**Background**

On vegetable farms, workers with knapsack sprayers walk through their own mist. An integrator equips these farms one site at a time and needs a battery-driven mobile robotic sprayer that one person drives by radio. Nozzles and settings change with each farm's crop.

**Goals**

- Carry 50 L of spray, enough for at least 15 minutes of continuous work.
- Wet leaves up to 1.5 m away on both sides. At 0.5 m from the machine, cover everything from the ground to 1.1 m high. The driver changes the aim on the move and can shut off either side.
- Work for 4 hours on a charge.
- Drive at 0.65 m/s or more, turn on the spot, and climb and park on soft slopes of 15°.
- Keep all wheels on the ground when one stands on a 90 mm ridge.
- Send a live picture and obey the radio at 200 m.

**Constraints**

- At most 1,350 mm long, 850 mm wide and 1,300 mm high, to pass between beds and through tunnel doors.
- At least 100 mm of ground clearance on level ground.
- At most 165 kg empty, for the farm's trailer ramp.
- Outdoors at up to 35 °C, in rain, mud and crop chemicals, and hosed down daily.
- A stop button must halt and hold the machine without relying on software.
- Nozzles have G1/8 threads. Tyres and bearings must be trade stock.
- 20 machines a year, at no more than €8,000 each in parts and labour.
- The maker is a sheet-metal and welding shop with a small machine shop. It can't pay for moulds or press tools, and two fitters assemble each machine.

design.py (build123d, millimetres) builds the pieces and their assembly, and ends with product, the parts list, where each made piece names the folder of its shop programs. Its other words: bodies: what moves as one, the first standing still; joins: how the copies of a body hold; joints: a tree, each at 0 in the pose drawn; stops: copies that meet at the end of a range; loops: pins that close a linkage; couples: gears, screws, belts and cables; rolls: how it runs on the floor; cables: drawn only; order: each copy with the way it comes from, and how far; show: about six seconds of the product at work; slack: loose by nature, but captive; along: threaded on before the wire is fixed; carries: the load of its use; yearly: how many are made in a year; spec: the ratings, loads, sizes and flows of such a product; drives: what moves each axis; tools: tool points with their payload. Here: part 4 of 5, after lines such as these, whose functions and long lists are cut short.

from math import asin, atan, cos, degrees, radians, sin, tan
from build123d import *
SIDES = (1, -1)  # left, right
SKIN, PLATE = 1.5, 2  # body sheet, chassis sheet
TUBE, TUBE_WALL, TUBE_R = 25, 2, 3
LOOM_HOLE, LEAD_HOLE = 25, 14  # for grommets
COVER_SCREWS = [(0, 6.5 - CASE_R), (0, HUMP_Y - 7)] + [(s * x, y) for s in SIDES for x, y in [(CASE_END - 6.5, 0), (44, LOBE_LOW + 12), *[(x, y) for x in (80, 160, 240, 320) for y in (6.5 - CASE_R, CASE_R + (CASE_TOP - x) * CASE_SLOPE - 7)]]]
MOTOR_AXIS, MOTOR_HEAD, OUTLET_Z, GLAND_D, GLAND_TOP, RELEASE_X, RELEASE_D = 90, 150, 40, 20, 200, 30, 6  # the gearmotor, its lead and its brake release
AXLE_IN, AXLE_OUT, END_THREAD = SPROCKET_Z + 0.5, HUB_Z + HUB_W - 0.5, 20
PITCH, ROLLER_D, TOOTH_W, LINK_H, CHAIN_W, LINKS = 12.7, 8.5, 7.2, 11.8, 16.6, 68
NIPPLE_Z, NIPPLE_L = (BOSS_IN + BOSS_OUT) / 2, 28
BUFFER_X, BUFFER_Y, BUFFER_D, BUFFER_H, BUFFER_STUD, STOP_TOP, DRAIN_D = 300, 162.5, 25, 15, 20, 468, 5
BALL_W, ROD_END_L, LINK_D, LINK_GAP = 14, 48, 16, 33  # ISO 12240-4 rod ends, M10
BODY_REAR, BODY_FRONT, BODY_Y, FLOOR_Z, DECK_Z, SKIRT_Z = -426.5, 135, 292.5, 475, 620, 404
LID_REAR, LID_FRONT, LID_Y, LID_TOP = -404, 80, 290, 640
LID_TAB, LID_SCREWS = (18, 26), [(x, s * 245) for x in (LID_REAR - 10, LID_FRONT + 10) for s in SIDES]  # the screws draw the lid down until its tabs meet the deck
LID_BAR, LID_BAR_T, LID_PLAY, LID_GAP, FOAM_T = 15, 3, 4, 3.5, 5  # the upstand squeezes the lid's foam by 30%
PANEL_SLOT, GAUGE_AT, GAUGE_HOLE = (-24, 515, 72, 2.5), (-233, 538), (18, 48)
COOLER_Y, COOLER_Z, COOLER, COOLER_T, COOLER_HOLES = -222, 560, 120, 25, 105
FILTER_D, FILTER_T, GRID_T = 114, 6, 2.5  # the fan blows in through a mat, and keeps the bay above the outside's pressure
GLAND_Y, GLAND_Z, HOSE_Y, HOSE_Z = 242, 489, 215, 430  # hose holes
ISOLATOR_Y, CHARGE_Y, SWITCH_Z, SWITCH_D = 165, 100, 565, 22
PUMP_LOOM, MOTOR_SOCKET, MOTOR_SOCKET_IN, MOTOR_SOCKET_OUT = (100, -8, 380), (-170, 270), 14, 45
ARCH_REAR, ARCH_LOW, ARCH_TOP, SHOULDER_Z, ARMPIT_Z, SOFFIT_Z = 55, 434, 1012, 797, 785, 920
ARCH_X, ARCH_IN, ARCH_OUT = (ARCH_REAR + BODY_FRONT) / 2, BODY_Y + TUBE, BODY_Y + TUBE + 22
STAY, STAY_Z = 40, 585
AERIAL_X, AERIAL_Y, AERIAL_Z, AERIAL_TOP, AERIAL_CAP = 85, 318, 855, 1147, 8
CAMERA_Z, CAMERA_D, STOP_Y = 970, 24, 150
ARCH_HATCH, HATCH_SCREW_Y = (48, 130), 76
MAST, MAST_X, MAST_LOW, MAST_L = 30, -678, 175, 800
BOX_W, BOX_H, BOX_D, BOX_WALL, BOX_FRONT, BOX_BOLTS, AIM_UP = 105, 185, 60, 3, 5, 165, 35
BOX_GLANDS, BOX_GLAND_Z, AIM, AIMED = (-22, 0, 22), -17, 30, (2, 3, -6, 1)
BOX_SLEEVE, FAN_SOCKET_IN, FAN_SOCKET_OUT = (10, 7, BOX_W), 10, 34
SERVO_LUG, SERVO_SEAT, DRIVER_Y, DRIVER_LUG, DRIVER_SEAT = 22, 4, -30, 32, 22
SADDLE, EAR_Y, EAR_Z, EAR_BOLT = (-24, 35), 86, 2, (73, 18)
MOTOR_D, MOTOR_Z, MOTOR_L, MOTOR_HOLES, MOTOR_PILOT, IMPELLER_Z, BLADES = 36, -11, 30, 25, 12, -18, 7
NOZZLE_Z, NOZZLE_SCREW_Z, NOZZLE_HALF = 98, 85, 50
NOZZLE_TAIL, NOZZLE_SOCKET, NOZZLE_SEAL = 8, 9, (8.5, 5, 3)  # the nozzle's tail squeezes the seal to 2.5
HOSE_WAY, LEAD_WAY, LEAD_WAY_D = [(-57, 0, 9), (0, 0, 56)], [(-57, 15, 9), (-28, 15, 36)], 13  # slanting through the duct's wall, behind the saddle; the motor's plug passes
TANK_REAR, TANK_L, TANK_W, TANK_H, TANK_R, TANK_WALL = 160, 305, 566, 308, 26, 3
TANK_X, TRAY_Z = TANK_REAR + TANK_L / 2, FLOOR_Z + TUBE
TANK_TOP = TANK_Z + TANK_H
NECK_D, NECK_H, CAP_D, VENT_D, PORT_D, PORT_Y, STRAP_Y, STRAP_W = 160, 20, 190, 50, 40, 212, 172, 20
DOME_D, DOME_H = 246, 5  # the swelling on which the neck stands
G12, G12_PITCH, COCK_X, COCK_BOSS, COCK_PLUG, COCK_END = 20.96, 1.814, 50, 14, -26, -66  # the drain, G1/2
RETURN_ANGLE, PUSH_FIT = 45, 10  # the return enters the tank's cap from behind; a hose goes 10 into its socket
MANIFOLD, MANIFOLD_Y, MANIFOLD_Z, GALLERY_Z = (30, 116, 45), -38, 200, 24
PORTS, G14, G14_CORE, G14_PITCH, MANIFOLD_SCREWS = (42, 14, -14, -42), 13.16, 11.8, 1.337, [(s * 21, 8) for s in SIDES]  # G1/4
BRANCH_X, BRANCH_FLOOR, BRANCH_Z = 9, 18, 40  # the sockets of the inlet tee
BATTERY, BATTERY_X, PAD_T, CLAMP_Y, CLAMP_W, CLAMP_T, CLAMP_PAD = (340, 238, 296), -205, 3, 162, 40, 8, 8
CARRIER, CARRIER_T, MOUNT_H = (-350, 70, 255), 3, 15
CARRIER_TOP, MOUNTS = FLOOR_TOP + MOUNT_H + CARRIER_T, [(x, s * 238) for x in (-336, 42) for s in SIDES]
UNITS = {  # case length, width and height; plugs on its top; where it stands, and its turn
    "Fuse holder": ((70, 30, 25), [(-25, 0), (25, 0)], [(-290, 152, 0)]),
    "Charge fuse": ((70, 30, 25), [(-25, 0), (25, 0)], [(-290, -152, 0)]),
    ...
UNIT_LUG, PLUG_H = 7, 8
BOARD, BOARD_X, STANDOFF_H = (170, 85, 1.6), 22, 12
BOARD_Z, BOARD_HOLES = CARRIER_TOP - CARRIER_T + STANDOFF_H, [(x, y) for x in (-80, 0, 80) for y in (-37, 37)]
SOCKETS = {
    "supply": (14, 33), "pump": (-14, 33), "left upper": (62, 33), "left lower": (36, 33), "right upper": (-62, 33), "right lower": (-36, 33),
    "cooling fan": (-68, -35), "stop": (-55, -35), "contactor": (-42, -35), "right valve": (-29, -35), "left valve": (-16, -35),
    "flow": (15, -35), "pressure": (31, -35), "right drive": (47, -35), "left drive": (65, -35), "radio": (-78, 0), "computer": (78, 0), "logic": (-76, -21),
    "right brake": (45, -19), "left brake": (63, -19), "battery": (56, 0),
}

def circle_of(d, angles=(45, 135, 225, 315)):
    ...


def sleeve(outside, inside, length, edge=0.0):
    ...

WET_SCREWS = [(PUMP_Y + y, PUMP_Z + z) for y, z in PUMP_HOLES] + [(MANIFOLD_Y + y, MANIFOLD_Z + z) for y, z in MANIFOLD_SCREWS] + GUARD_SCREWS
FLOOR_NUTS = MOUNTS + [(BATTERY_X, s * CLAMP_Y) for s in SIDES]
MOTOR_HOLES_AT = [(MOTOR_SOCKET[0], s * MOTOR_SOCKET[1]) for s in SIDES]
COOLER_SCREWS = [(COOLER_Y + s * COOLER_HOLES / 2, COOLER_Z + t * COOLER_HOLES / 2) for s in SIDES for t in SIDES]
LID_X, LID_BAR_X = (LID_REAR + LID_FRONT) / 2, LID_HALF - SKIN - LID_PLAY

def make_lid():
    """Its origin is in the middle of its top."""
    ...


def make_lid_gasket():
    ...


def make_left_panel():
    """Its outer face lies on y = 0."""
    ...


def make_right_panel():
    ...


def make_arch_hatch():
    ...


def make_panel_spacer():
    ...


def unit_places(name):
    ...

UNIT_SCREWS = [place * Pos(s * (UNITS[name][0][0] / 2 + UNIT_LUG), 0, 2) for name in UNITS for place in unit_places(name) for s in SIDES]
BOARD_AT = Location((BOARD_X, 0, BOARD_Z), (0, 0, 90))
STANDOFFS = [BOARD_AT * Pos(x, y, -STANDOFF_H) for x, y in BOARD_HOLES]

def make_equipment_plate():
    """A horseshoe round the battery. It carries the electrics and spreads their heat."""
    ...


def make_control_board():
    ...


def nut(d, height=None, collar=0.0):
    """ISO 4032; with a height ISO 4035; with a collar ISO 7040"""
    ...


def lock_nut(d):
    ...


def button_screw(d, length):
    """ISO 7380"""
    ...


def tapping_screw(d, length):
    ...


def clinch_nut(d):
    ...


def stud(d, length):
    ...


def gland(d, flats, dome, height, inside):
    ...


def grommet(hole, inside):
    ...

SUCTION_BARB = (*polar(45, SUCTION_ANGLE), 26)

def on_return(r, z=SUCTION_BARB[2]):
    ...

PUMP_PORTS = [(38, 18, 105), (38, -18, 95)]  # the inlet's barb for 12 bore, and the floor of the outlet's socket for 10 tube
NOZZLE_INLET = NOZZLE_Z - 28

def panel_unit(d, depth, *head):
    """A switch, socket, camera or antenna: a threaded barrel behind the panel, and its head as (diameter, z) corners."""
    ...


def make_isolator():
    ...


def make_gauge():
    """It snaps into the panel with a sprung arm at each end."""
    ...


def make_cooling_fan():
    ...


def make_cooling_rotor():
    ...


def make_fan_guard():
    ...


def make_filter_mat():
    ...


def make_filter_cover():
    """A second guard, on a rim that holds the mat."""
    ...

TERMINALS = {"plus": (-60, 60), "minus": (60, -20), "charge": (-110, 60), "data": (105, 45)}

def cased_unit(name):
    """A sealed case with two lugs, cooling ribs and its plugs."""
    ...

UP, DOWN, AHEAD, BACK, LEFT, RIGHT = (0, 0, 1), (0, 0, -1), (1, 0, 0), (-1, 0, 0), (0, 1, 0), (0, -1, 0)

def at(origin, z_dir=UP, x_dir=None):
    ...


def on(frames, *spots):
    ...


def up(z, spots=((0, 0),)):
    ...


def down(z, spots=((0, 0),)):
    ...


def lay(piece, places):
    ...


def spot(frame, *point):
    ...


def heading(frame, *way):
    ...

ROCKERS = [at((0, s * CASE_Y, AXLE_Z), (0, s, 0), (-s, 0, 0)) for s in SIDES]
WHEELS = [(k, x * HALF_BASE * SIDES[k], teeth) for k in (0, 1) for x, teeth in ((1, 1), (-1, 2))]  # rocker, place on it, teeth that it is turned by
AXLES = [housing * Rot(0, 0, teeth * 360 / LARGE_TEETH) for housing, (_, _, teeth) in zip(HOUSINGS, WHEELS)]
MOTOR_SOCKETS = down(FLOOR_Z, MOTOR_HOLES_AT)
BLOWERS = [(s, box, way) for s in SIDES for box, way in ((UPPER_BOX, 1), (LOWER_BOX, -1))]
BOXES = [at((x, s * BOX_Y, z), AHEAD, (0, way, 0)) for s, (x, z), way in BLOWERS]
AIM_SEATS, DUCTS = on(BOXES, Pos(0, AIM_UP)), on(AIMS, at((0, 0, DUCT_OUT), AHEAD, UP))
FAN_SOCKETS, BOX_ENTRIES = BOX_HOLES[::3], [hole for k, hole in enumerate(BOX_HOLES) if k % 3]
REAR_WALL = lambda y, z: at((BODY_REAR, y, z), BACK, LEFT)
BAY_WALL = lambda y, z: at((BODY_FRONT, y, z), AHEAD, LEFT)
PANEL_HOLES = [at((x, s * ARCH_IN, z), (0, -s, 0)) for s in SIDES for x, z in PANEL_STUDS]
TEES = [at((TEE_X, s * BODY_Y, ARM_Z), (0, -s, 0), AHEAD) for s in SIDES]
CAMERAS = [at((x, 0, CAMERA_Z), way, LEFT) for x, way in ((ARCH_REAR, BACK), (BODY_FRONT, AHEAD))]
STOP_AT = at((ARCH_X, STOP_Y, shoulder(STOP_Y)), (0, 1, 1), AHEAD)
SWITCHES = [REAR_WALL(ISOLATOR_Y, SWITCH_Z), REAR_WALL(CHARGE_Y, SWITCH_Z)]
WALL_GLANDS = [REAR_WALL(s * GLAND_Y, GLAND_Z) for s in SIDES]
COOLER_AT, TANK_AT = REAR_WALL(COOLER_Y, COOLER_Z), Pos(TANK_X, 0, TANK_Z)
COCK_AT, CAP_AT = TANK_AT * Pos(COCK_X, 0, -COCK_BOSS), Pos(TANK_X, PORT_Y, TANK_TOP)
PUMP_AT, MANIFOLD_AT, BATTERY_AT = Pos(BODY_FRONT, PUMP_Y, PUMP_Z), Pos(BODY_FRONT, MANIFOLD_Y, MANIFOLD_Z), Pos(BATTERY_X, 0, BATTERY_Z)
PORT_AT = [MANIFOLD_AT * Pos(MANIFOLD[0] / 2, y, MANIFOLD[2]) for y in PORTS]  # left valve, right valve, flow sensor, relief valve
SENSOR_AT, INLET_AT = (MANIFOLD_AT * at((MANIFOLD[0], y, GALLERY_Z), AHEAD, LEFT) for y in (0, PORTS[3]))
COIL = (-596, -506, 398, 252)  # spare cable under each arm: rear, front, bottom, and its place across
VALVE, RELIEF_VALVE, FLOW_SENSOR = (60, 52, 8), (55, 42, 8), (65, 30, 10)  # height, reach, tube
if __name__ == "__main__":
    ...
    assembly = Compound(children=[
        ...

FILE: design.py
        *lay(make_equipment_plate(), up(CARRIER_TOP - CARRIER_T)),  # Equipment plate
        *lay(button_screw(5, 8), up(CARRIER_TOP, MOUNTS)),  # Mount screw, thread lock
        *lay(cased_unit("Fuse holder"), unit_places("Fuse holder")),  # Fuse holder
        *lay(cased_unit("Charge fuse"), unit_places("Charge fuse")),  # Charge fuse
        *lay(cased_unit("Logic fuse"), unit_places("Logic fuse")),  # Logic fuse
        *lay(cased_unit("Contactor"), unit_places("Contactor")),  # Contactor
        *lay(cased_unit("Motor controller"), unit_places("Motor controller")),  # Motor controller
        *lay(cased_unit("Converter"), unit_places("Converter")),  # Converter
        *lay(cased_unit("Logic converter"), unit_places("Logic converter")),  # Logic converter
        *lay(cased_unit("Video computer"), unit_places("Video computer")),  # Video computer
        *lay(cased_unit("Control radio"), unit_places("Control radio")),  # Control radio
        *lay(clinch_nut(4), on(UNIT_SCREWS, *down(-2 - CARRIER_T))),  # Plate clinch nut
        *lay(button_screw(4, 8), UNIT_SCREWS),  # Unit screw, thread lock
        *lay(sleeve(4.2, 3, STANDOFF_H), STANDOFFS),  # Standoff
        *lay(make_control_board(), [BOARD_AT]),  # Control board
        *lay(button_screw(3, 8), on([BOARD_AT], *up(BOARD[2], BOARD_HOLES))),  # Board screw, thread lock
        *lay(make_isolator(), SWITCHES[:1]),  # Isolator
        *lay(panel_unit(SWITCH_D, 22, (34, 0), (34, 3), (26, 3), (26, 18)), SWITCHES[1:]),  # Charge socket
        *lay(panel_unit(SWITCH_D, 42, (30, 0), (30, 10), (22, 10), (22, 18), (40, 20), (40, 28), (28, 34)), [STOP_AT]),  # Stop button
        *lay(sleeve(30, SWITCH_D, 5), on(SWITCHES + [STOP_AT], *down(-SKIN))),  # Switch nut
        *lay(panel_unit(CAMERA_D, 20, (34, 0), (34, 2), (26, 4), (18, 4), (16, 2)), CAMERAS),  # Camera
        *lay(sleeve(32, CAMERA_D, 5), on(CAMERAS, *down(-SKIN))),  # Camera nut
        *lay(panel_unit(16, 10, (22, 0), (22, 32), (25, 34), (25, AERIAL_TOP - AERIAL_Z - 2), (21, AERIAL_TOP - AERIAL_Z)), [Pos(AERIAL_X, s * AERIAL_Y, AERIAL_Z) for s in SIDES]),  # Antenna
        *lay(make_arch_hatch(), down(SOFFIT_Z, [(ARCH_X, 0)])),  # Arch hatch
        *lay(tapping_screw(3.5, 9.5), down(SOFFIT_Z - SKIN, [(ARCH_X, s * HATCH_SCREW_Y) for s in SIDES])),  # Hatch screw
        *lay(make_cooling_fan(), [COOLER_AT]),  # Cooling fan
        *lay(make_cooling_rotor(), [COOLER_AT]),  # Cooling rotor
        *lay(make_fan_guard(), on([COOLER_AT], *up(COOLER_T))),  # Fan guard
        *lay(make_filter_mat(), on([COOLER_AT], *up(COOLER_T + GRID_T))),  # Filter mat
        *lay(make_filter_cover(), on([COOLER_AT], *up(COOLER_T + GRID_T))),  # Filter cover
        *lay(tapping_screw(3.5, 45), [REAR_WALL(y, z) * Pos(0, 0, COOLER_T + 2 * GRID_T + FILTER_T) for y, z in COOLER_SCREWS]),  # Fan screw
        *lay(gland(16, 19, 21.2, 25, 10), WALL_GLANDS),  # Wall gland
        *lay(nut(16, 8), on(WALL_GLANDS, *down(-SKIN))),  # Wall gland nut
        *lay(panel_unit(LOOM_HOLE, MOTOR_SOCKET_IN, (32, 0), (32, 3), (27, 3), (27, 24), (22, 26), (22, 40), (16, MOTOR_SOCKET_OUT)), MOTOR_SOCKETS),  # Motor socket
        *lay(sleeve(32, LOOM_HOLE, 5), on(MOTOR_SOCKETS, *down(-SKIN))),  # Socket nut
        *lay(grommet(LOOM_HOLE, 19), up(FLOOR_Z, [PUMP_LOOM[:2]]) + [at((ARCH_X, s * BODY_Y, STAY_Z), (0, -s, 0)) for s in SIDES] + [BAY_WALL(*PUMP_LOOM[1:]) * Pos(0, 0, -PLATE + 0.25)]),  # Loom grommet
        *lay(grommet(LEAD_HOLE, 9), [REAR_WALL(s * HOSE_Y, HOSE_Z) * Pos(0, 0, -SKIN) for s in SIDES] + [at((GAUGE_AT[0], -BODY_Y, GAUGE_AT[1]), LEFT)]),  # Lead grommet
        *lay(make_left_panel(), [Pos(0, ARCH_IN, 0)]),  # Left panel
        *lay(make_right_panel(), [Pos(0, -ARCH_IN, 0)]),  # Right panel
        *lay(make_gauge(), [at((GAUGE_AT[0], -ARCH_IN, GAUGE_AT[1]), RIGHT, AHEAD)]),  # Battery gauge
        *lay(stud(5, 35), PANEL_HOLES),  # Panel stud
        *lay(make_panel_spacer(), on(PANEL_HOLES, *up(SKIN))),  # Panel spacer
        *lay(lock_nut(5), on(PANEL_HOLES, *up(TUBE + SKIN))),  # Panel nut
        *lay(make_lid_gasket(), [Pos(LID_X, 0, LID_TOP - SKIN - FOAM_T)]),  # Lid gasket
        *lay(make_lid(), [Pos(LID_X, 0, LID_TOP)]),  # Lid
        *lay(button_screw(5, 8), up(DECK_Z + SKIN, LID_SCREWS)),  # Lid screw, thread lock
    ])


# ---------------------------------------------------------------- the product

ORANGE, BLACK, WHITE, ZINC = "#f07814 paint", "#1c1e20 paint", "#eeeeea plastic", "zinc steel"
S235, S355, DC01, C45, ALU, BAR_ALU = "mild steel S235", "structural steel S355", "steel DC01", "steel C45", "aluminium 5052-H32", "aluminium 6061-T6"
CAP_STEEL = ("alloy steel 42CrMo4", "blackened steel")
MADE = {
    (S235, ORANGE): "Bay wrap, Bay side, Bay web, Pivot tube, Sill, Cross tube, Outrigger, Stop post, Tank bearer, Bearer sleeve, Post, Post sleeve, Post cap, Lid bar, Side bar, Arch stay, Nut plate, Antenna pod, Pod cap",
    (S355, ORANGE): "Bar lug",
    (DC01, ORANGE): "Body tub, Body shell, Vent hood, Arch face, Outer strap, Inner strap",
    (ALU, ORANGE): "Lid, Left panel, Right panel, Arch hatch, Pump guard",
    (S235, BLACK): "Gland shelf, Pivot boss, Mast, Mast sleeve, Rail, Rail sleeve, Rail plate, Arm, Arm foot, Gusset, Mast plate",
    (S355, BLACK): "Rocker plate, Upper rim, Lower rim, Case flange, Rocker rib, Case web, Differential plate",
    (ALU, BLACK): "Side box, Box cheek, Chain cover, Chain hatch, Tank tray, Box lid, Blower bracket, Battery clamp",
    (ALU, "black anodised aluminium"): "Motor spider",
    ("aluminium 7075-T6", "black anodised aluminium"): "Wheel hub",
    (C45, ZINC): "Axle, Stub shaft, Snubber pin, Long snubber pin",
    CAP_STEEL: "End cap",
    ("stainless steel 304", "stainless steel"): "Bar sleeve, Link spacer, Nozzle bar, Aim shaft, Aim spacer",
    (S235, ZINC): "Snubber slider",
    (S235, "steel"): "Bearing spacer, Sprocket ring",
    (BAR_ALU, "black anodised aluminium"): "Axle housing, Aim housing, Link rod, Box spacer, Box sleeve, Panel spacer",
    (ALU, "aluminium"): "Equipment plate",
    ("acetal (POM)", WHITE): "Manifold",
    ("PA12", WHITE): "Duct, Cone, Grille",
    ("PA12", "#1c1e20 plastic"): "Blower box, Lower blower box",
    ("rubber EPDM", "black rubber"): "Battery pad",
    ("foam", "black rubber"): "Lid gasket, Clamp pad, Case gasket, Hatch gasket",  # closed-cell sponge: soft EPDM in the body, oil-proof NBR on the chain case
    ("foam", "#d4d4d0 rubber"): "Box gasket",  # closed-cell EPDM sponge
    ("FR4", "green plastic"): "Control board",
}
LOCKED = ", thread lock"
STANDARD = {
    "ISO4017 M5x16": ["Duct bolt"], "ISO4017 M5x35": ["Manifold bolt" + LOCKED], "ISO4017 M6x40": ["Rail bolt" + LOCKED], "ISO4017 M6x140": ["Gearmotor bolt" + LOCKED], "ISO4017 M6x150": ["Box bolt"],
    "ISO4017 M8x16": ["Housing bolt" + LOCKED, "Rim bolt"], "ISO4017 M8x40": ["Post bolt" + LOCKED], "ISO4017 M8x45": ["Foot bolt"],
    "ISO4017 M10x25": ["Drive bolt" + LOCKED, "Axle bolt" + LOCKED],  # class 10.9
    "ISO4017 M10x20": ["Snubber bolt" + LOCKED], "ISO4017 M10x30": ["Stub bolt" + LOCKED], "ISO4017 M10x40": ["Link bolt", "Bar bolt"],
    "ISO4017 M12x20": ["Pivot bolt" + LOCKED], "ISO4017 M12x35": ["Wheel stud" + LOCKED],
    "ISO7380 M3x8": ["Fan motor screw" + LOCKED, "Board screw" + LOCKED], "ISO7380 M4x6": ["Side box screw" + LOCKED],
    "ISO7380 M4x8": ["Cover screw" + LOCKED, "Chain hatch screw" + LOCKED, "Bracket screw" + LOCKED, "Unit screw" + LOCKED],
    "ISO7380 M5x8": ["Guard screw" + LOCKED, "Mount screw" + LOCKED, "Lid screw" + LOCKED], "ISO7380 M5x12": ["Pump screw" + LOCKED], "ISO7380 M5x16": ["Clamp screw" + LOCKED],
    "TAPPING 2.9x9.5": ["Servo screw", "Grille screw", "Cone screw"], "TAPPING 2.9x13": ["Box lid screw", "Spider screw"], "TAPPING 2.9x16": ["Aim housing screw"], "TAPPING 3.5x9.5": ["Hatch screw"], "TAPPING 3.5x19": ["Tee screw"], "TAPPING 3.5x45": ["Fan screw"],
    "ISO7040 M5": ["Duct nut", "Impeller nut", "Panel nut"], "ISO7040 M6": ["Box nut", "Tray nut"], "ISO7040 M8": ["Rim nut", "Foot nut"], "ISO7040 M10": ["Link nut", "Bar nut"],
    "ISO7040 M12": ["Wheel nut"], "ISO4035 M10": ["Link jam nut"], "ISO4035 M16x1.5": ["Wall gland nut"], "ISO7089 M6": ["Box washer", "Gearmotor washer"], "ISO7089 M8": ["Foot washer"], "ISO7089 M12": ["Wheel washer"],
    "CLINCH M4": ["Plate clinch nut"], "CLINCH M5": ["Bay clinch nut", "Floor clinch nut", "Deck clinch nut"], "CLINCH M6": ["Rocker clinch nut"], "STUD M5x35": ["Panel stud"], "STUD M6x40": ["Tray stud"], "STANDOFF M3x12": ["Standoff"],
    "ISO2338 5x16": ["Aim stop pin"], "ISO2338 6x40": ["Stub dowel"],
    "BEARING 6205": ["Axle bearing outer", "Axle bearing inner"], "BEARING 6902": ["Aim bearing outer", "Aim bearing inner"],  # all sealed on both sides
    "ORING 32x1.5": ["Aim O-ring"], "GLAND M12": ["Box gland"], "GLAND M16": ["Wall gland"],  # a wall gland has an insert for two cables, drawn as one hole
}


def thread(male, d, pitch, z0, z1, x=0, y=0):
    return {"male": male, "d": d, "pitch": pitch, "from": [x, y, z0], "to": [x, y, z1]}


def unit(name, material, finish, grams, *threads, **more):
    return {"bought": name, "material": material, "finish": finish, "grams": grams, **({"threads": list(threads)} if threads else {}), **more}


GEARMOTOR = "brushless geared motor 48 V 500 W, right-angle 40:1, 54 N m at 75 rpm, with spring brake 24 V 11 W, hand release and its switch, Hall encoder and plugged lead"
SERVO = "sealed servo 6 V, 3.5 N m stall, with magnetic encoder"
FAN_MOTOR = "sealed brushless motor 24 V 50 W 10000 rpm, 36 x 30, with Hall encoder and plugged lead"
COCK = "plug cock G1/2 with hose barb 13, FKM seals"
ROD_END, COOLING_FAN = "rod end M10 male, ISO 12240-4", "axial fan 120 x 25 with brushless motor 24 V 4 W, IP68"
IDLER = "idler sprocket 08B, 16 teeth, on a sealed ball bearing 6203"
KEY = unit("parallel key DIN 6885 A 8 x 7 x 25", C45, "steel", 10)
PLUG_25, PORT_STUB = unit("ribbed end plug for 25 x 25 x 2 tube", "LDPE", "black plastic", 3), thread(True, G14, G14_PITCH, 0, -9)
BOUGHT = {
    "Tyre": unit("agricultural tyre 3.50-8 with inner tube", "rubber NR", "#34332f rubber", 2500),
    "Rim half": unit("half of a split rim 2.50-8, 4 x 90", "steel", "#c81e32 paint", 750),
    "Outer rim half": unit("half of a split rim 2.50-8, 4 x 90, with valve hole", "steel", "#c81e32 paint", 750),
    "Tyre valve": unit("rubber-covered tyre valve with cap", "rubber NR", "black rubber", 6),
    "Gearmotor": unit(GEARMOTOR, "aluminium", "dark grey paint", 6000),
    "Gearmotor shaft": unit(GEARMOTOR, "steel", "steel", 500, thread(False, 10, 1.5, AXLE_IN, AXLE_IN + END_THREAD + 2)),
    "Drive sprocket": unit("double simplex sprocket 08B, 14 teeth, bore 25 with keyway", "steel", "steel", 240),
    "Axle sprocket": unit("sprocket 08B, 28 teeth, bore 25 with keyway", "steel", "steel", 740),
    "Chain": unit(f"roller chain ISO 606 08B-1, {LINKS} links", "steel", "blackened steel", 600),
    "Snubber": unit(IDLER, "steel", "steel", 150), "Snubber inner ring": unit(IDLER, "steel", "steel", 20),
    "Snubber circlip": unit("circlip DIN 471 17 x 1", "spring steel", "blackened steel", 1, flexible=True),  # drawn as a closed ring
    "Snubber washer": unit("thick washer DIN 6340 10.5", "steel", ZINC, 17),
    "Drive key": KEY, "Axle key": KEY,
    "Pivot bush": unit("flanged bush 30 x 34 x 26, bronze with PTFE lining", "phosphor bronze", "bronze", 50),
    "Bar bush": unit("flanged bush 16 x 18 x 12, bronze with PTFE lining", "phosphor bronze", "bronze", 7),
    "Pivot washer": unit("large washer ISO 7094 12", "steel", ZINC, 43),
    "Post washer": unit("thick washer DIN 6340 8.4", "steel", ZINC, 11),
    "Grease nipple": unit("grease nipple M6, 45 degrees, long stem", "steel", ZINC, 11, thread(True, 6, 1, 8 - NIPPLE_L, -NIPPLE_L)),
    "Mast tie": unit("cable tie 4.8 x 200, UV-stabilised", "PA6", "black plastic", 1, flexible=True),
    "Lip seal": unit("radial shaft seal DIN 3760 35 x 52 x 7", "rubber NBR", "black rubber", 14),
    "Rod end": unit(ROD_END, "steel", ZINC, 50, {"male": True, "d": 10, "pitch": 1.5, "from": [20, 0, 0], "to": [ROD_END_L, 0, 0]}),
    "Rod end ball": unit(ROD_END, "steel", "steel", 17),
    "Buffer": unit("rubber buffer 25 x 15, stud M8", "rubber NR", "black rubber", 24, thread(True, 8, 1.25, 0, -BUFFER_STUD)),
    "Rubber mount": unit("rubber mount 20 x 15, M5 male and female", "rubber NR", "black rubber", 14, thread(True, 5, 0.8, 0, -6), thread(False, 5, 0.8, MOUNT_H, MOUNT_H - 6)),
    "Sill plug": PLUG_25, "Rail plug": PLUG_25, "Mast plug": unit("ribbed end plug for 30 x 30 x 2 tube", "LDPE", "black plastic", 4),
    "Circlip": unit("circlip DIN 471 15 x 1", "stainless spring steel 301", "stainless steel", 1, flexible=True),  # drawn as a closed ring
    "Aim servo": unit(SERVO, "aluminium", "black plastic", 80), "Servo output": unit(SERVO, "steel", "steel", 8),
    "Fan driver": unit("potted brushless motor driver 24 V 8 A, with a 6 V 3 A servo supply", "aluminium", "blue plastic", 55),
    "Fan socket": unit("keyed panel socket M12 with its plug, 3 x 10 A and 6 signals, IP67, UV-stabilised", "PA6", "black plastic", 12, thread(True, 12, 1.5, 0, -FAN_SOCKET_IN)),
    "Box gland nut": unit("gland lock nut M12 x 1.5, nickel-plated", "brass", "chrome", 2, thread(False, 12, 1.5, 0, 3)),
    "Impeller": unit("ducted-fan impeller 92, 7 blades, bore 5 with flat, balanced to G6.3", "PA6-GF30", "#1c1e20 plastic", 40),
    "Fan motor": unit(FAN_MOTOR, "aluminium", "black anodised aluminium", 110, *[thread(False, 3, 0.5, MOTOR_Z, MOTOR_Z + 7, x, y) for x, y in circle_of(MOTOR_HOLES)]),
    "Fan rotor": unit(FAN_MOTOR, "stainless steel", "steel", 12, thread(True, 5, 0.8, IMPELLER_Z - 12, IMPELLER_Z - 21)),
    "Nozzle": unit("hollow-cone spray nozzle G1/8, 0.75 L/min at 5 bar", "stainless steel 316", "stainless steel", 20, thread(True, 9.73, 0.907, NOZZLE_Z, NOZZLE_Z - NOZZLE_TAIL)),
    "Nozzle holder": unit("anti-drip nozzle holder G1/8, push-fit 6", "PP", "grey plastic", 8, thread(False, 9.73, 0.907, NOZZLE_Z - SKIN, NOZZLE_Z - SKIN - NOZZLE_SOCKET)),
    "Nozzle seal": unit("flat nozzle seal 8.5 x 5 x 3", "rubber FKM", "black rubber", 0.2),
    "Inlet tee": unit("push-fit branch elbow G1/4, 10 + 10", "PP", "black plastic", 20, thread(True, G14, G14_PITCH, 0, -8)),
    "Drain cock": unit(COCK, "PP", "black plastic", 35, thread(True, G12, G12_PITCH, 0, 12)), "Cock plug": unit(COCK, "PP", "black plastic", 12),
    "Hose tee": unit("push-fit Y 8 to 6 + 6", "PP", "black plastic", 12),
    "Pump": unit("diaphragm pump 24 V 60 W, 5 L/min, 6 bar, on rubber feet, suppressed", "PP", "black plastic", 750),
    "Solenoid valve": unit("solenoid valve 24 V 5 W, G1/4, normally closed, FKM seals", "PP", "black plastic", 110, PORT_STUB),
    "Relief valve": unit("relief valve G1/4, 6 bar", "PP", "grey plastic", 45, PORT_STUB),
    "Flow sensor": unit("turbine flow sensor G1/4, 0.3 to 6 L/min, 5 V", "PP", WHITE, 35, PORT_STUB),
    "Pressure sensor": unit("pressure sensor G1/4, 10 bar, 5 V", "stainless steel 316", "stainless steel", 50, thread(True, G14, G14_PITCH, 0, -8)),
    "Gallery plug": unit("blanking plug G1/4", "PP", "grey plastic", 2, thread(True, G14, G14_PITCH, 0, -8)),
    "Tank": unit("sprayer tank 50 L, UV-stabilised", "HDPE", "#ece8ee plastic", 2400, thread(True, NECK_D, 6, TANK_H + DOME_H + 2, TANK_H + DOME_H + NECK_H), thread(True, PORT_D, 3, TANK_H + 3, TANK_H + 18, 0, PORT_Y), thread(False, G12, G12_PITCH, -COCK_BOSS, 0, COCK_X)),
    "Filler cap": unit("tank lid 160, UV-stabilised", "PP", "#d8141e plastic", 190, thread(False, NECK_D, 6, 2, NECK_H), thread(False, VENT_D, 2, NECK_H, NECK_H + 4)),
    "Vent cap": unit("tank breather cap 50, UV-stabilised", "PP", "#f0e020 plastic", 60, thread(True, VENT_D, 2, NECK_H - 4, NECK_H + 4)),
    "Suction fitting": unit("tank suction cap with shut-off valve, dip tube, strainer and return port, UV-stabilised", "PP", "#10966a plastic", 110, thread(False, PORT_D, 3, 3, 18)),
    "Tank strap": unit("webbing strap 20 with cam buckle", "fabric", "black fabric", 90),
    "Battery": unit("LiFePO4 battery 48 V 50 Ah with protection board (BMS), its isolated serial port, and thermistor", "ABS", "#26466e plastic", 23000),
    "Fuse holder": unit("fuse holder with fuse 60 A 58 V", "PA6", "black plastic", 70),
    "Charge fuse": unit("fuse holder with fuse 30 A 58 V", "PA6", "black plastic", 70),
    "Logic fuse": unit("fuse holder with fuse 5 A 58 V", "PA6", "black plastic", 15),
    "Contactor": unit("contactor 48 V 100 A with precharge, coil 24 V 3 W", "PA6", "grey plastic", 300),
    "Motor controller": unit("brushless motor controller 48 V 30 A with enable input, low-side brake switch and set ramps", "aluminium", "aluminium", 520),
    "Converter": unit("DC-DC converter 48 V to 24 V, 800 W, fused input and output", "aluminium", "aluminium", 720),
    "Logic converter": unit("DC-DC converter 48 V to 24 V, 72 W, fused input and output", "aluminium", "aluminium", 110),
    "Motor socket": unit("keyed bulkhead socket M25 with its plug, 3 x 30 A and 10 signals, IP67", "PA6", "black plastic", 60, thread(True, LOOM_HOLE, 1.5, 0, -MOTOR_SOCKET_IN)),
    "Socket nut": unit("ring nut M25 x 1.5", "PA6", "black plastic", 3, thread(False, LOOM_HOLE, 1.5, 0, 5)),
    "Video computer": unit("video computer 24 V 8 W with 5.8 GHz link", "aluminium", "black anodised aluminium", 180),
    "Control radio": unit("control and telemetry radio 2.4 GHz, 5 V, with lead to an outside antenna", "aluminium", "black anodised aluminium", 70),
    "Isolator": unit("battery isolator switch 48 V 100 A", "PA6", "red plastic", 110, thread(True, SWITCH_D, 1.5, 0, -40)),
    "Charge socket": unit("capped charge socket 58 V 30 A", "PA6", "black plastic", 40, thread(True, SWITCH_D, 1.5, 0, -22)),
    "Stop button": unit("emergency stop button 22, latching, 24 V 3 A", "PA6", "#d0202a plastic", 50, thread(True, SWITCH_D, 1.5, 0, -42)),
    "Switch nut": unit("ring nut M22 x 1.5", "PA6", "black plastic", 3, thread(False, SWITCH_D, 1.5, 0, 5)),
    "Camera": unit("flush-mount camera 12 V, IP67", "PA6", "black plastic", 35, thread(True, CAMERA_D, 1.5, 0, -20)),
    "Camera nut": unit("ring nut M24 x 1.5", "PA6", "black plastic", 3, thread(False, CAMERA_D, 1.5, 0, 5)),
    "Antenna": unit("dual-band glass-fibre antenna 8 dBi, stud M16", "glass fibre", "#e6e4e8 plastic", 150, thread(True, 16, 1.5, 0, -10)),
    "Battery gauge": unit("battery gauge 48 V, LED bar", "PC", "grey plastic", 15),
    "Cooling fan": unit(COOLING_FAN, "aluminium", "aluminium", 170), "Cooling rotor": unit(COOLING_FAN, "PBT-GF30", "black plastic", 60),
    "Fan guard": unit("finger guard for a 120 fan", "PA6", "black plastic", 20),
    "Filter mat": unit("washable mist filter mat 114 x 6, open-cell", "foam", "black fabric", 3), "Filter cover": unit("filter cover for a 120 fan, IP54, UV-stabilised", "PA6", "black plastic", 45),
    "Loom grommet": unit("membrane grommet 25 x 19", "rubber EPDM", "black rubber", 2), "Lead grommet": unit("membrane grommet 14 x 9", "rubber EPDM", "black rubber", 1),  # the membrane, which is pierced for each cable and closes on it, is left out
}
PIECES = {
    **{name: {"folder": name.lower().replace(" ", "_"), "material": material, "finish": finish} for (material, finish), names in MADE.items() for name in names.split(", ")},
    **{name: {"bought": size} for size, names in STANDARD.items() for name in names},
    **{name: {"folder": folder, "material": S235, "finish": finish} for name, folder, finish in (("Rail eye", "rail_sleeve", BLACK), ("Stop cap", "post_cap", ORANGE))},
    "Drive cap": {"folder": "end_cap", "material": CAP_STEEL[0], "finish": CAP_STEEL[1]},
    **BOUGHT,
}
PIECES["Panel stud"]["finish"] = ORANGE


# ---------------------------------------------------------------- cables and hoses

SIDE_NAMES = ("left", "right")
WHEEL_NAMES = [f"{side} {end}" for side in SIDE_NAMES for end in ("rear", "front")]
BLOWER_NAMES = [f"{side} {level}" for side in SIDE_NAMES for level in ("upper", "lower")]
RED_LEAD, BLACK_LEAD, GREY_LEAD, WHITE_LEAD = "red rubber", "black rubber", "grey rubber", "#e4e4e0 rubber"


def bent(body, corners, radius):
    """A cable's points and headings along a polyline whose corners are rounded."""
    points = [Vector(p) for p in corners]
    legs = [b - a for a, b in zip(points, points[1:])]
    need = [0, *[radius * tan(radians(u.get_angle(v)) / 2) for u, v in zip(legs, legs[1:])], 0]
    room = [1, *[min(1, leg.length / max(a + b, 1)) for leg, a, b in zip(legs, need, need[1:])], 1]
    cut = [n * min(a, b) for n, a, b in zip(need, room, room[1:])]
    marks = [(p, leg.normalized()) for k, leg in enumerate(legs) for p in (points[k] + leg.normalized() * cut[k], points[k + 1] - leg.normalized() * cut[k + 1])]
    marks = [mark for mark, after in zip(marks, marks[1:]) if (after[0] - mark[0]).length > 2] + marks[-1:]
    return [[body, [round(v, 2) for v in p], [round(v, 4) for v in way]] for p, way in marks]


def cable(d, finish, corners, body=None, beyond=None, radius=None):
    """It is tied along its corners on the chassis, and hangs free from there to its corners on a moving body."""
    radius = radius or 4 * d
    return {"d": d, "finish": finish, "through": bent("chassis", corners, radius) + (bent(body, beyond, radius) if body else [])}


def rise(point, z):
    return [point, (*point[:2], z)]


def fall(z, point):
    return rise(point, z)[::-1]


def jumper(d, finish, start, end, z):
    return cable(d, finish, rise(start, z) + fall(z, end))


def plug(name, k, copy=0, aside=0):
    (_, _, height), plugs, _ = UNITS[name]
    return spot(unit_places(name)[copy], plugs[k][0] + aside, plugs[k][1], height + PLUG_H)


def terminal(name, aside=0):
    return spot(BATTERY_AT, TERMINALS[name][0] + aside, TERMINALS[name][1], BATTERY[2] + 16)


def socket(name):
    return spot(BOARD_AT, *SOCKETS[name], BOARD[2])


def within(frame, *points):
    return [spot(frame, *point) for point in points]


def in_box(k, gland_x, reach):
    """From outside a blower box's gland to its fan driver."""
    s, _, way = BLOWERS[k]
    x = s * way * gland_x
    return within(BOXES[k], (x, -BOX_H / 2 - reach, BOX_GLAND_Z), (x, DRIVER_Y, BOX_GLAND_Z), (x, DRIVER_Y, 7))


def in_duct(k, lead, way, *points):
    """From the inlet end along the saddle, and through the duct's wall."""
    return within(DUCTS[k], (*way[0][:2], SADDLE[0] - lead), *way, *points)


def to_mast(k, *points):
    """From the board over the battery and out through a wall gland."""
    s, _, way = BLOWERS[k]
    start, y = socket(BLOWER_NAMES[k]), GLAND_Y + way * 2.5
    inside = [(-60, 100 + 6 * way, 560), (-110, 100 + 6 * way, 522), (-368 + 4 * way, 100 + 6 * way, 522), (-368 + 4 * way, y, GLAND_Z), (BODY_REAR - 60, y, GLAND_Z)]
    return rise(start, 560) + [(x, s * y, z) for x, y, z in inside + list(points)]


def down_the_arch(s, x, end, z, *corners):
    """Down a leg, through its stay and on to a plug."""
    leg = (ARCH_IN + ARCH_OUT) / 2
    return [(x, s * leg, SHOULDER_Z - 8), (x, s * leg, STAY_Z), (x, s * (BODY_Y - 40), STAY_Z), *corners] + fall(z, end)


def from_the_pump(dy, dz, name):
    """In through the bay's front wall and up through the floor."""
    x, y, z = PUMP_LOOM
    return [(BODY_FRONT + 80, y + dy, z + dz), (x + dz, y + dy, z + dz), (x + dz, y + dy, 550 + dz)] + fall(550 + dz, socket(name))


def to_charge_socket(aside):
    return [(BODY_REAR + x, CHARGE_Y + aside, SWITCH_Z) for x in (60, 22)]


def to_gauge(finish, start, aside):
    x, z = GAUGE_AT[0] + aside, GAUGE_AT[1]
    return cable(3, finish, rise(start, 570) + [(x, -240, 570), (x, -265, z), (x, 14 - ARCH_IN, z)])


def trunk_hose(k):
    s = SIDES[k]
    inlet = spot(TEES[k], 12, 0, 6.5)
    start = spot(PORT_AT[k], 0, 0, VALVE[0])
    return cable(8, BLACK_LEAD, rise(start, 412) + [(start[0], s * HOSE_Y, 412), (-100, s * HOSE_Y, HOSE_Z), (BODY_REAR - 24, s * HOSE_Y, HOSE_Z), (inlet[0] + 33, *inlet[1:]), inlet])


def nozzle_hose(k):
    s, _, way = BLOWERS[k]
    outlet = spot(TEES[k // 2], -11, s * way * 6, 6.5)
    upper = [(-655, 284, outlet[2]), (-655, 284, 650), (-613, 255, 666), (-575, 225, 685)]
    lower = [(-600, 286, outlet[2]), (-590, 250, 430), (-545, 215, 400)]
    tied = [outlet] + [(x, s * y, z) for x, y, z in (upper if way > 0 else lower)]
    return cable(6, BLACK_LEAD, tied, BLOWER_NAMES[k] + " blower", in_duct(k, 14, HOSE_WAY, (0, 0, NOZZLE_INLET + PUSH_FIT)))


def fan_lead(k):
    s, _, way = BLOWERS[k]
    tied = within(FAN_SOCKETS[k], (0, 0, FAN_SOCKET_OUT), (0, 0, FAN_SOCKET_OUT + 20))
    tied.append(tuple(Vector(tied[-1]) + Vector(45, -s * 25, 0)))
    return cable(4, BLACK_LEAD, tied, BLOWER_NAMES[k] + " blower", in_duct(k, 22, LEAD_WAY, (-4, *LEAD_WAY[1][1:]), (-4, LEAD_WAY[1][1], MOTOR_Z + MOTOR_L)))


def motor_lead(k):
    """From the plug under the floor to the gearmotor's gland, in a slack S that touches nothing and takes the rocker's 9 each way."""
    s, (x, y), end = SIDES[k], MOTOR_SOCKET, spot(ROCKERS[k], 0, GLAND_TOP, OUTLET_Z)
    low, high, between = FLOOR_Z - 98, FLOOR_Z - 22, (x + 76, s * (y - 14))
    return cable(12, BLACK_LEAD, rise(spot(MOTOR_SOCKETS[k], 0, 0, MOTOR_SOCKET_OUT), low) + [(*between, low), (*between, (low + high) / 2 - 1)], SIDE_NAMES[k] + " rocker", [(*between, (low + high) / 2 + 1), (*between, high)] + fall(high, end), radius=37)


SPARE_COIL = [(COIL[0], COIL[3] + 3, GLAND_Z), (COIL[0], COIL[3], COIL[2]), (COIL[1], COIL[3], COIL[2]), (COIL[1], COIL[3] - 3, GLAND_Z - 2)]
FEED_IN, FEED_OUT = within(INLET_AT, *[(s * BRANCH_X, BRANCH_FLOOR, BRANCH_Z) for s in SIDES])
RETURN_END, RETURN_BEND = within(CAP_AT, on_return(35), on_return(128))
SUCTION = spot(CAP_AT, *SUCTION_BARB)
PUMP_IN, PUMP_OUT = within(PUMP_AT, *PUMP_PORTS)
ISOLATOR_X, STOP_END = BODY_REAR + 40, spot(STOP_AT, 0, 0, -42)

# Supply rails
#   48 V, battery, 100 A: fuse 60 A and isolator, then the contactor and, behind a 5 A fuse, logic converter and battery gauge. The 25 A charger feeds it through the socket and a 30 A fuse.
#   48 V behind the contactor, 62 A at peak: both motor controllers (22 A each) and the converter (18 A).
#   24 V, converter, 33 A: through the board's fuses four fan drivers (2.8 A each; at peak 6.2 A and 0.9 A for the servo) and the pump (2.5 A); 14 A at work, 31 A at peak.
#   24 V, logic converter, 3 A: the board's controller, cooling fan, video computer and the run rail; 2.1 A in all.
#   24 V run rail, 1.5 A, through stop button and both release switches in series: both brake coils (0.46 A each), both controllers' enable inputs, contactor coil and valves.
#   6 V, each fan driver, 3 A: its aim servo.  12 V, video computer, 0.5 A: both cameras.  5 V, control board, 0.5 A: controller, radio, the battery's serial port, flow and pressure sensors.
# Who drives what
#   Gearmotor and its Hall encoder: the motor controller of its side, by a power and a signal cable to the floor's socket and one lead from there; the board sends the controller a pulse.
#   Brake and release switch: the board's brake plug of that side, by a third cable to the floor's socket. The coil's return goes on through the drive plug to the controller's brake switch.
#   The controllers take 0.6 s from rest to full speed and back: 0.13 g, where the empty robot rears at 0.29 g on a slope of 15 degrees.
#   Fan motor with its encoder, aim servo with its encoder: the fan driver in their box; the board's serial line goes to the lower box and on to the upper one.
#   Pump, valves, contactor coil: switches on the board. Flow and pressure sensors: inputs of the board.
#   Stop button: it breaks the run rail. The brakes close, the controllers are disabled, and contactor and valves drop, whatever the firmware does or the motors feed back.
#   Hand release: a knob that is pulled up breaks the run rail too, so nothing drives until both knobs are down.
#   The board reads the button, the run rail and the converter's 24 V, and so tells a stop from a release, and finds a contactor that has stuck.
#   Battery: the gauge has both its leads on the 48 V rail. The board reads the charge from the BMS, and warns by radio long before it cuts out.
# The liquid runs from the tank through the pump to the inlet tee, and from there back through the relief valve, or on through flow sensor and valves to the nozzles.
# Most cable ties, the plugs inside the body, and the clips that hold the suction hose on its two barbs are left out
CABLES = [
    jumper(8, RED_LEAD, terminal("plus"), plug("Fuse holder", 1), 565),
    cable(8, RED_LEAD, rise(plug("Fuse holder", 0), SWITCH_Z - 4) + [(ISOLATOR_X, ISOLATOR_Y - 4, SWITCH_Z - 4)]),

    cable(8, RED_LEAD, rise(plug("Contactor", 0, aside=-3), 595) + [(-335, 185, 595), (ISOLATOR_X + 20, ISOLATOR_Y + 4, SWITCH_Z + 4), (ISOLATOR_X, ISOLATOR_Y + 4, SWITCH_Z + 4)]),
    *[jumper(8, RED_LEAD, plug("Contactor", 1, aside=4 * s), plug("Motor controller", 1, k), 588 + 14 * k) for k, s in enumerate(SIDES)],
    *[cable(8, BLACK_LEAD, rise(terminal("minus", 5 * s), 576) + [(-175, s * 130, 576)] + fall(576, plug("Motor controller", 0, k))) for k, s in enumerate(SIDES)],
    jumper(5, RED_LEAD, spot(unit_places("Contactor")[0], 16, -18, UNITS["Contactor"][0][2] + PLUG_H), plug("Converter", 1), 580),
    jumper(3, RED_LEAD, plug("Contactor", 0, aside=4), plug("Logic fuse", 0), 574),
    jumper(3, RED_LEAD, plug("Logic fuse", 1, aside=3), plug("Logic converter", 1), 556),
    jumper(3, BLACK_LEAD, terminal("minus", 11), plug("Logic converter", 0), 548),
    jumper(4, GREY_LEAD, plug("Logic converter", 2), socket("logic"), 600),
    jumper(5, BLACK_LEAD, spot(BATTERY_AT, TERMINALS["minus"][0], TERMINALS["minus"][1] - 8, BATTERY[2] + 16), plug("Converter", 0), 560),
    jumper(6, RED_LEAD, terminal("charge"), plug("Charge fuse", 1), 560),
    cable(6, RED_LEAD, rise(plug("Charge fuse", 0), SWITCH_Z) + to_charge_socket(-4)),
    cable(6, BLACK_LEAD, rise(spot(BATTERY_AT, TERMINALS["minus"][0], TERMINALS["minus"][1] + 9, BATTERY[2] + 16), 540) + to_charge_socket(4)),
    to_gauge(RED_LEAD, plug("Logic fuse", 1, aside=-3), -2),
    to_gauge(BLACK_LEAD, terminal("minus", -11), 2),
    jumper(4, GREY_LEAD, terminal("data"), socket("battery"), 545),
    jumper(7, GREY_LEAD, plug("Converter", 2), socket("supply"), 590),
    jumper(4, GREY_LEAD, plug("Contactor", 2), socket("contactor"), 611),
    *[jumper(4, GREY_LEAD, plug("Motor controller", 4, k), socket(side + " drive"), 570) for k, side in enumerate(SIDE_NAMES)],
    jumper(4, GREY_LEAD, plug("Video computer", 0), socket("computer"), 555),
    jumper(4, GREY_LEAD, plug("Control radio", 0), socket("radio"), 555),
    cable(3, BLACK_LEAD, [(BODY_REAR, COOLER_Y, COOLER_Z), (BODY_REAR + 40, COOLER_Y, COOLER_Z), (-340, -150, 611)] + fall(611, socket("cooling fan"))),
    *[jumper(d, BLACK_LEAD, plug("Motor controller", pole, k), (x, y + s * aside, FLOOR_Z + MOTOR_SOCKET_IN), z) for k, (s, (x, y)) in enumerate(zip(SIDES, MOTOR_HOLES_AT)) for d, pole, aside, z in ((8, 2 + k, -4, 590), (6, 3 - k, 4.5, 604))],
    *[jumper(4.5, GREY_LEAD, socket(side + " brake"), (x + 8, y, FLOOR_Z + MOTOR_SOCKET_IN), 581) for side, (x, y) in zip(SIDE_NAMES, MOTOR_HOLES_AT)],
    *[motor_lead(k) for k in (0, 1)],

    *[cable(3, BLACK_LEAD, within(camera, (0, 0, -20), (0, 0, -36)) + [(x, 60, 940), (x, 186, 934)] + down_the_arch(1, x, plug("Video computer", 2 + k), 570 + 6 * k)) for k, (camera, x) in enumerate(zip(CAMERAS, (ARCH_X - 2, ARCH_X + 2)))],
    cable(3, RED_LEAD, [STOP_END, spot(STOP_AT, 0, 0, -60), (ARCH_X + 28, 106, 938), (ARCH_X + 28, 150, 934), (ARCH_X + 6, 186, 934)] + down_the_arch(1, ARCH_X + 6, socket("stop"), STAY_Z, (ARCH_X + 6, -20, STAY_Z))),
    *[cable(3, BLACK_LEAD, [(AERIAL_X, s * AERIAL_Y, AERIAL_Z - 10), (AERIAL_X, s * AERIAL_Y, SHOULDER_Z + 10)] + down_the_arch(s, ARCH_X - 6, plug(name, 1), 565)) for s, name in zip(SIDES, ("Video computer", "Control radio"))],

    cable(4, BLACK_LEAD, within(PUMP_AT, (66, -6, 27), (80, -50, 27)) + from_the_pump(4, 4, "pump")),
    *[cable(3, BLACK_LEAD, within(PORT_AT[k], (VALVE[1], 0, 24), (VALVE[1] + 13, 0, 24)) + from_the_pump(2 * s, -4, side + " valve")) for k, (s, side) in enumerate(zip(SIDES, SIDE_NAMES))],
    cable(3, GREY_LEAD, within(PORT_AT[2], (FLOW_SENSOR[1], 0, 26), (65, 0, 26)) + from_the_pump(-5, 0, "flow")),
    cable(3, GREY_LEAD, within(SENSOR_AT, (0, 0, 32), (0, 0, 50)) + [(BODY_FRONT + 80, MANIFOLD_Y, 300)] + from_the_pump(-1, 4, "pressure")),

    *[cable(4.8, WHITE_LEAD, to_mast(k, (-570, 268, 500), (-668, 272, 492), (-668, 272, 630)) + in_box(k, 0, 58), radius=45) for k in (0, 2)],
    *[cable(4.8, WHITE_LEAD, to_mast(k, *SPARE_COIL, (-610, 244, 487)) + in_box(k, 0, 52), radius=45) for k in (1, 3)],
    *[cable(4, WHITE_LEAD, in_box(k + 1, BOX_GLANDS[2], 60)[::-1] + [(MAST_X, s * 282, 520), (MAST_X, s * 282, 640)] + in_box(k, BOX_GLANDS[2], 50), radius=60) for k, s in zip((0, 2), SIDES)],
    *[cable(3, BLACK_LEAD, within(box, (0, DRIVER_Y + 16, 6), (0, AIM_UP - 34, 6))) for box in BOXES],
    *[cable(4, BLACK_LEAD, in_box(k, BOX_GLANDS[0], -FAN_SOCKET_IN)) for k in range(4)],
    *[fan_lead(k) for k in range(4)],

    cable(16, "#b4bedc plastic", [SUCTION, (TANK_REAR - 12.5, 128, TANK_TOP + 22), (TANK_REAR - 12.5, 245, 640), (TANK_REAR - 12.5, 245, 432)] + fall(432, PUMP_IN), radius=56),
    jumper(10, BLACK_LEAD, PUMP_OUT, FEED_IN, 420),
    jumper(10, BLACK_LEAD, FEED_OUT, spot(PORT_AT[2], 0, 0, FLOW_SENSOR[0]), 365),
    cable(8, BLACK_LEAD, rise(spot(PORT_AT[3], 0, 0, RELIEF_VALVE[0]), 340) + [(180, -90, 420), (255, -60, TRAY_Z - 13), (270, 100, TRAY_Z - 13)] + fall(TRAY_Z - 13, RETURN_BEND) + [RETURN_END]),
    *[trunk_hose(k) for k in (0, 1)],
    *[nozzle_hose(k) for k in range(4)],
]

# ---------------------------------------------------------------- bodies, joins and the order of assembly

def one(name, k=0):
    return f"{name}-{k + 1}"


def some(name, n=1, k=0):
    """The k-th set of n copies."""
    return [one(name, k * n + i) for i in range(n)]


def kit(k, *sets):
    """The k-th copy of each name, or the k-th set of each (name, count)."""
    return [copy for entry in sets for copy in some(*((entry, 1) if isinstance(entry, str) else entry), k)]


def pairs(how, first, second):
    """Joins the copies of first, shared out evenly, to those of second."""
    return [[copy, second[i * len(second) // len(first)], how] for i, copy in enumerate(first)]


BODIES = {"chassis": some("Bay wrap"), "differential bar": kit(0, "Bar sleeve", ("Differential plate", 2), ("Bar bolt", 3), ("Bar nut", 3)) + some("Rod end ball", 4)[1::2], "cooling fan": some("Cooling rotor"), "drain cock": some("Cock plug")}
for k, side in enumerate(SIDE_NAMES):
    BODIES[side + " rocker"] = [one("Rod end ball", 2 * k)] + kit(
        k, "Rocker plate", "Upper rim", "Lower rim", "Case flange", ("Rocker rib", 2), ("Case web", 2), "Gland shelf", ("Rocker clinch nut", 4), "Pivot boss", "Grease nipple", ("Pivot bush", 2), "Gearmotor", ("Gearmotor washer", 4), ("Gearmotor bolt" + LOCKED, 4),
        ("Chain", 2),
        "Snubber pin", "Long snubber pin", ("Snubber inner ring", 2), ("Snubber circlip", 2), ("Snubber slider", 2), ("Snubber washer", 2), ("Snubber bolt" + LOCKED, 2), ("Hatch gasket", 2), ("Chain hatch", 2), ("Chain hatch screw" + LOCKED, 8),
        "Case gasket", "Chain cover", ("Cover screw" + LOCKED, len(COVER_SCREWS)), "Side box", ("Box cheek", 2), ("Side box screw" + LOCKED, 4),
        ("Axle housing", 2), ("Housing bolt" + LOCKED, 8), ("Axle bearing outer", 4), ("Lip seal", 2), "Link spacer", "Link bolt", "Link nut")
    BODIES[side + " drive"] = kit(k, "Gearmotor shaft", "Drive key", "Drive sprocket", "Drive cap", "Drive bolt" + LOCKED)
    BODIES[side + " link"] = kit(k, "Link rod", ("Rod end", 2), ("Link jam nut", 2))
for k, (wheel, blower) in enumerate(zip(WHEEL_NAMES, BLOWER_NAMES)):
    BODIES[wheel + " wheel"] = kit(
        k, "Axle", ("Axle bearing inner", 2), "Bearing spacer", "Sprocket ring", ("Axle key", 2), "Axle sprocket", "Wheel hub", ("End cap", 2), ("Axle bolt" + LOCKED, 2),
        ("Wheel stud" + LOCKED, 4), "Rim half", "Outer rim half", "Tyre valve", "Tyre", ("Rim bolt", 4), ("Rim nut", 4), ("Wheel washer", 4), ("Wheel nut", 4))
    BODIES[wheel + " snubber"] = kit(k, "Snubber")
    BODIES[blower + " blower"] = kit(
        k, "Aim shaft", ("Aim bearing inner", 2), "Aim spacer", "Circlip", "Servo output", "Blower bracket", ("Bracket screw" + LOCKED, 2), "Duct", ("Duct bolt", 2), ("Duct nut", 2), "Fan motor",
        "Motor spider", ("Fan motor screw" + LOCKED, 4), ("Spider screw", 3), "Grille", ("Grille screw", 2), "Cone", ("Cone screw", 3), "Nozzle bar", "Nozzle holder", "Nozzle seal", "Nozzle")
    BODIES[blower + " fan"] = kit(k, "Fan rotor", "Impeller", "Impeller nut")

WELDS = [  # copies of the first piece, then the piece that they are welded to
    ("Bay side", 2, "Bay wrap", 1), ("Bay side", 2, "Pivot tube", 1), ("Bar lug", 1, "Bay wrap", 1), ("Sill", 2, "Bay side", 2), ("Sill", 2, "Cross tube", 1), ("Outrigger", 2, "Sill", 2),
    ("Stop post", 4, "Sill", 2), ("Stop cap", 4, "Stop post", 4), ("Sill", 2, "Body tub", 1), ("Outrigger", 2, "Body tub", 1), ("Cross tube", 1, "Body tub", 1), ("Body shell", 1, "Body tub", 1), ("Cross tube", 1, "Body shell", 1),
    ("Post", 2, "Body tub", 1), ("Post", 2, "Cross tube", 1), ("Post cap", 2, "Post", 2), ("Lid bar", 2, "Body shell", 1), ("Side bar", 2, "Body shell", 1), ("Arch stay", 2, "Body tub", 1), ("Arch stay", 2, "Inner strap", 1),
    ("Outrigger", 2, "Inner strap", 1), ("Arch face", 2, "Inner strap", 1), ("Arch face", 2, "Outer strap", 1), ("Nut plate", 2, "Inner strap", 1), ("Antenna pod", 2, "Outer strap", 1), ("Pod cap", 2, "Antenna pod", 2),
    ("Bay web", 1, "Bay wrap", 1), ("Bay web", 1, "Pivot tube", 1), ("Bay side", 2, "Bay web", 1), ("Vent hood", 1, "Body shell", 1),
    ("Rocker rib", 4, "Rocker plate", 2), ("Case web", 4, "Rocker plate", 2), ("Case web", 4, "Upper rim", 2), ("Case web", 4, "Case flange", 2),
    ("Upper rim", 2, "Rocker plate", 2), ("Lower rim", 2, "Rocker plate", 2), ("Lower rim", 2, "Upper rim", 2),
    ("Case flange", 2, "Upper rim", 2), ("Case flange", 2, "Lower rim", 2), ("Pivot boss", 2, "Rocker plate", 2),
    ("Pivot boss", 2, "Case flange", 2), ("Gland shelf", 2, "Rocker plate", 2), ("Box cheek", 4, "Side box", 2),
    ("Rail", 2, "Mast", 2), ("Arm", 2, "Mast", 2), ("Arm foot", 2, "Arm", 2), ("Gusset", 4, "Mast", 2), ("Mast plate", 2, "Mast", 2),
    ("Bearer sleeve", 4, "Tank bearer", 2), ("Post sleeve", 4, "Post", 2), ("Mast sleeve", 4, "Mast", 2), ("Rail sleeve", 4, "Rail", 2), ("Rail eye", 2, "Rail", 2),
]
PRESSED = [
    ("Bay clinch nut", len(WET_SCREWS), "Bay wrap", 1), ("Floor clinch nut", len(FLOOR_NUTS), "Body tub", 1), ("Standoff", len(STANDOFFS), "Equipment plate", 1),
    ("Tray stud", 4, "Tank tray", 1), ("Sill plug", 2, "Sill", 2), ("Mast plug", 2, "Mast", 2), ("Rail plug", 2, "Rail", 2), ("Pivot bush", 4, "Pivot boss", 2), ("Bar bush", 1, "Bar lug", 1),
    ("Axle bearing outer", 8, "Axle housing", 4), ("Axle bearing inner", 8, "Axle", 4), ("Lip seal", 4, "Axle housing", 4), ("Aim bearing inner", 8, "Aim shaft", 4), ("Aim bearing outer", 8, "Aim housing", 4),
    ("Rocker clinch nut", 8, "Rocker plate", 2), ("Plate clinch nut", len(UNIT_SCREWS), "Equipment plate", 1),
    ("Deck clinch nut", len(LID_SCREWS), "Body shell", 1), ("Stub dowel", 2, "Pivot tube", 1), ("Aim stop pin", 4, "Aim housing", 4),
    ("Rim half", 4, "Tyre", 4), ("Outer rim half", 4, "Tyre", 4), ("Tyre valve", 4, "Outer rim half", 4),  # it is the air in the tube that presses beads and valve on the rim
]
GLUED = [("Battery pad", 1, "Bay wrap", 1), ("Clamp pad", 1, "Battery clamp", 1), ("Lid gasket", 1, "Lid", 1)]
PANELS = [one("Left panel"), one("Right panel")]
SNUBBER_PINS = [one("Snubber pin" if x > 0 else "Long snubber pin", k) for k, x, _ in WHEELS]
BLOWER_BOXES = [one(name, k) for k in (0, 1) for name in ("Blower box", "Lower blower box")]
JOINS = [
    *[join for how, table in (("weld", WELDS), ("press", PRESSED), ("glue", GLUED)) for a, n, b, m in table for join in pairs(how, some(a, n), some(b, m))],
    *[[bearer, sill, "weld"] for bearer in some("Tank bearer", 2) for sill in some("Sill", 2)],
    *[[side, end, "weld"] for side in some("Side bar", 2) for end in some("Lid bar", 2)],
    *pairs("weld", some("Gusset", 4), [one(name, k) for k in (0, 1) for name in ("Rail", "Arm")]),
    *pairs("press", some("Panel stud", 8), PANELS),
    *pairs("press", some("Snubber inner ring", 4), SNUBBER_PINS),
    [one("Battery gauge"), one("Right panel"), "snap"],
    *pairs("tie", some("Mast tie", 2), some("Mast", 2)),
    *pairs("tie", some("Tank strap", 2), some("Tank")),  # their cam buckles draw the tank down on its tray and bearers
]


def put(copies, way=None, travel=None, **more):
    return {"put": [copies] if isinstance(copies, str) else copies, **({"from": list(way), "travel": travel} if way else {}), **more}


def group(name, steps, *how, **more):
    """Builds a group aside, then puts it in."""
    return [{"group": name, "steps": steps}, put("@" + name, *how, **more)]


def moves(*legs):
    return [[round(v * far, 2) for v in way] for way, far in legs]


def axle_steps(k):
    out, inward, key = heading(AXLES[k], *UP), heading(AXLES[k], *DOWN), heading(AXLES[k], *AHEAD)
    inner, outer = ([one("Axle bearing outer", 2 * k + i), one("Axle bearing inner", 2 * k + i)] for i in (0, 1))
    return group(WHEEL_NAMES[k] + " axle", [
        put(one("Axle housing", k)), put(outer, out, 40), put(one("Lip seal", k), out, 20), put(one("Axle", k), out, 140), put(one("Bearing spacer", k), inward, 120), put(inner, inward, 60),
        put(one("Sprocket ring", k), inward, 40), put(some("Axle key", 2, k), key, 60),
        *group(WHEEL_NAMES[k] + " hub", [put(one("Wheel hub", k)), put(some("Wheel stud" + LOCKED, 4, k), inward, 40)], out, 50),
        put(one("End cap", 2 * k + 1), out, 20), put(one("Axle bolt" + LOCKED, 2 * k + 1), out, 30),
    ], out, 110) + [
        put(some("Housing bolt" + LOCKED, 4, k), inward, 70), put(one("Axle sprocket", k), inward, 50), put(one("End cap", 2 * k), inward, 20), put(one("Axle bolt" + LOCKED, 2 * k), inward, 40)]


def link_steps(k):
    ends = [(2 * k + i, way) for i, way in enumerate((AHEAD, BACK))]
    return [put(one("Link rod", k))] + [step for i, way in ends for step in group(f"rod end {i + 1}", [put([one("Rod end", i), one("Rod end ball", i)]), put(one("Link jam nut", i), [-v for v in way], 25)], way, 30)]
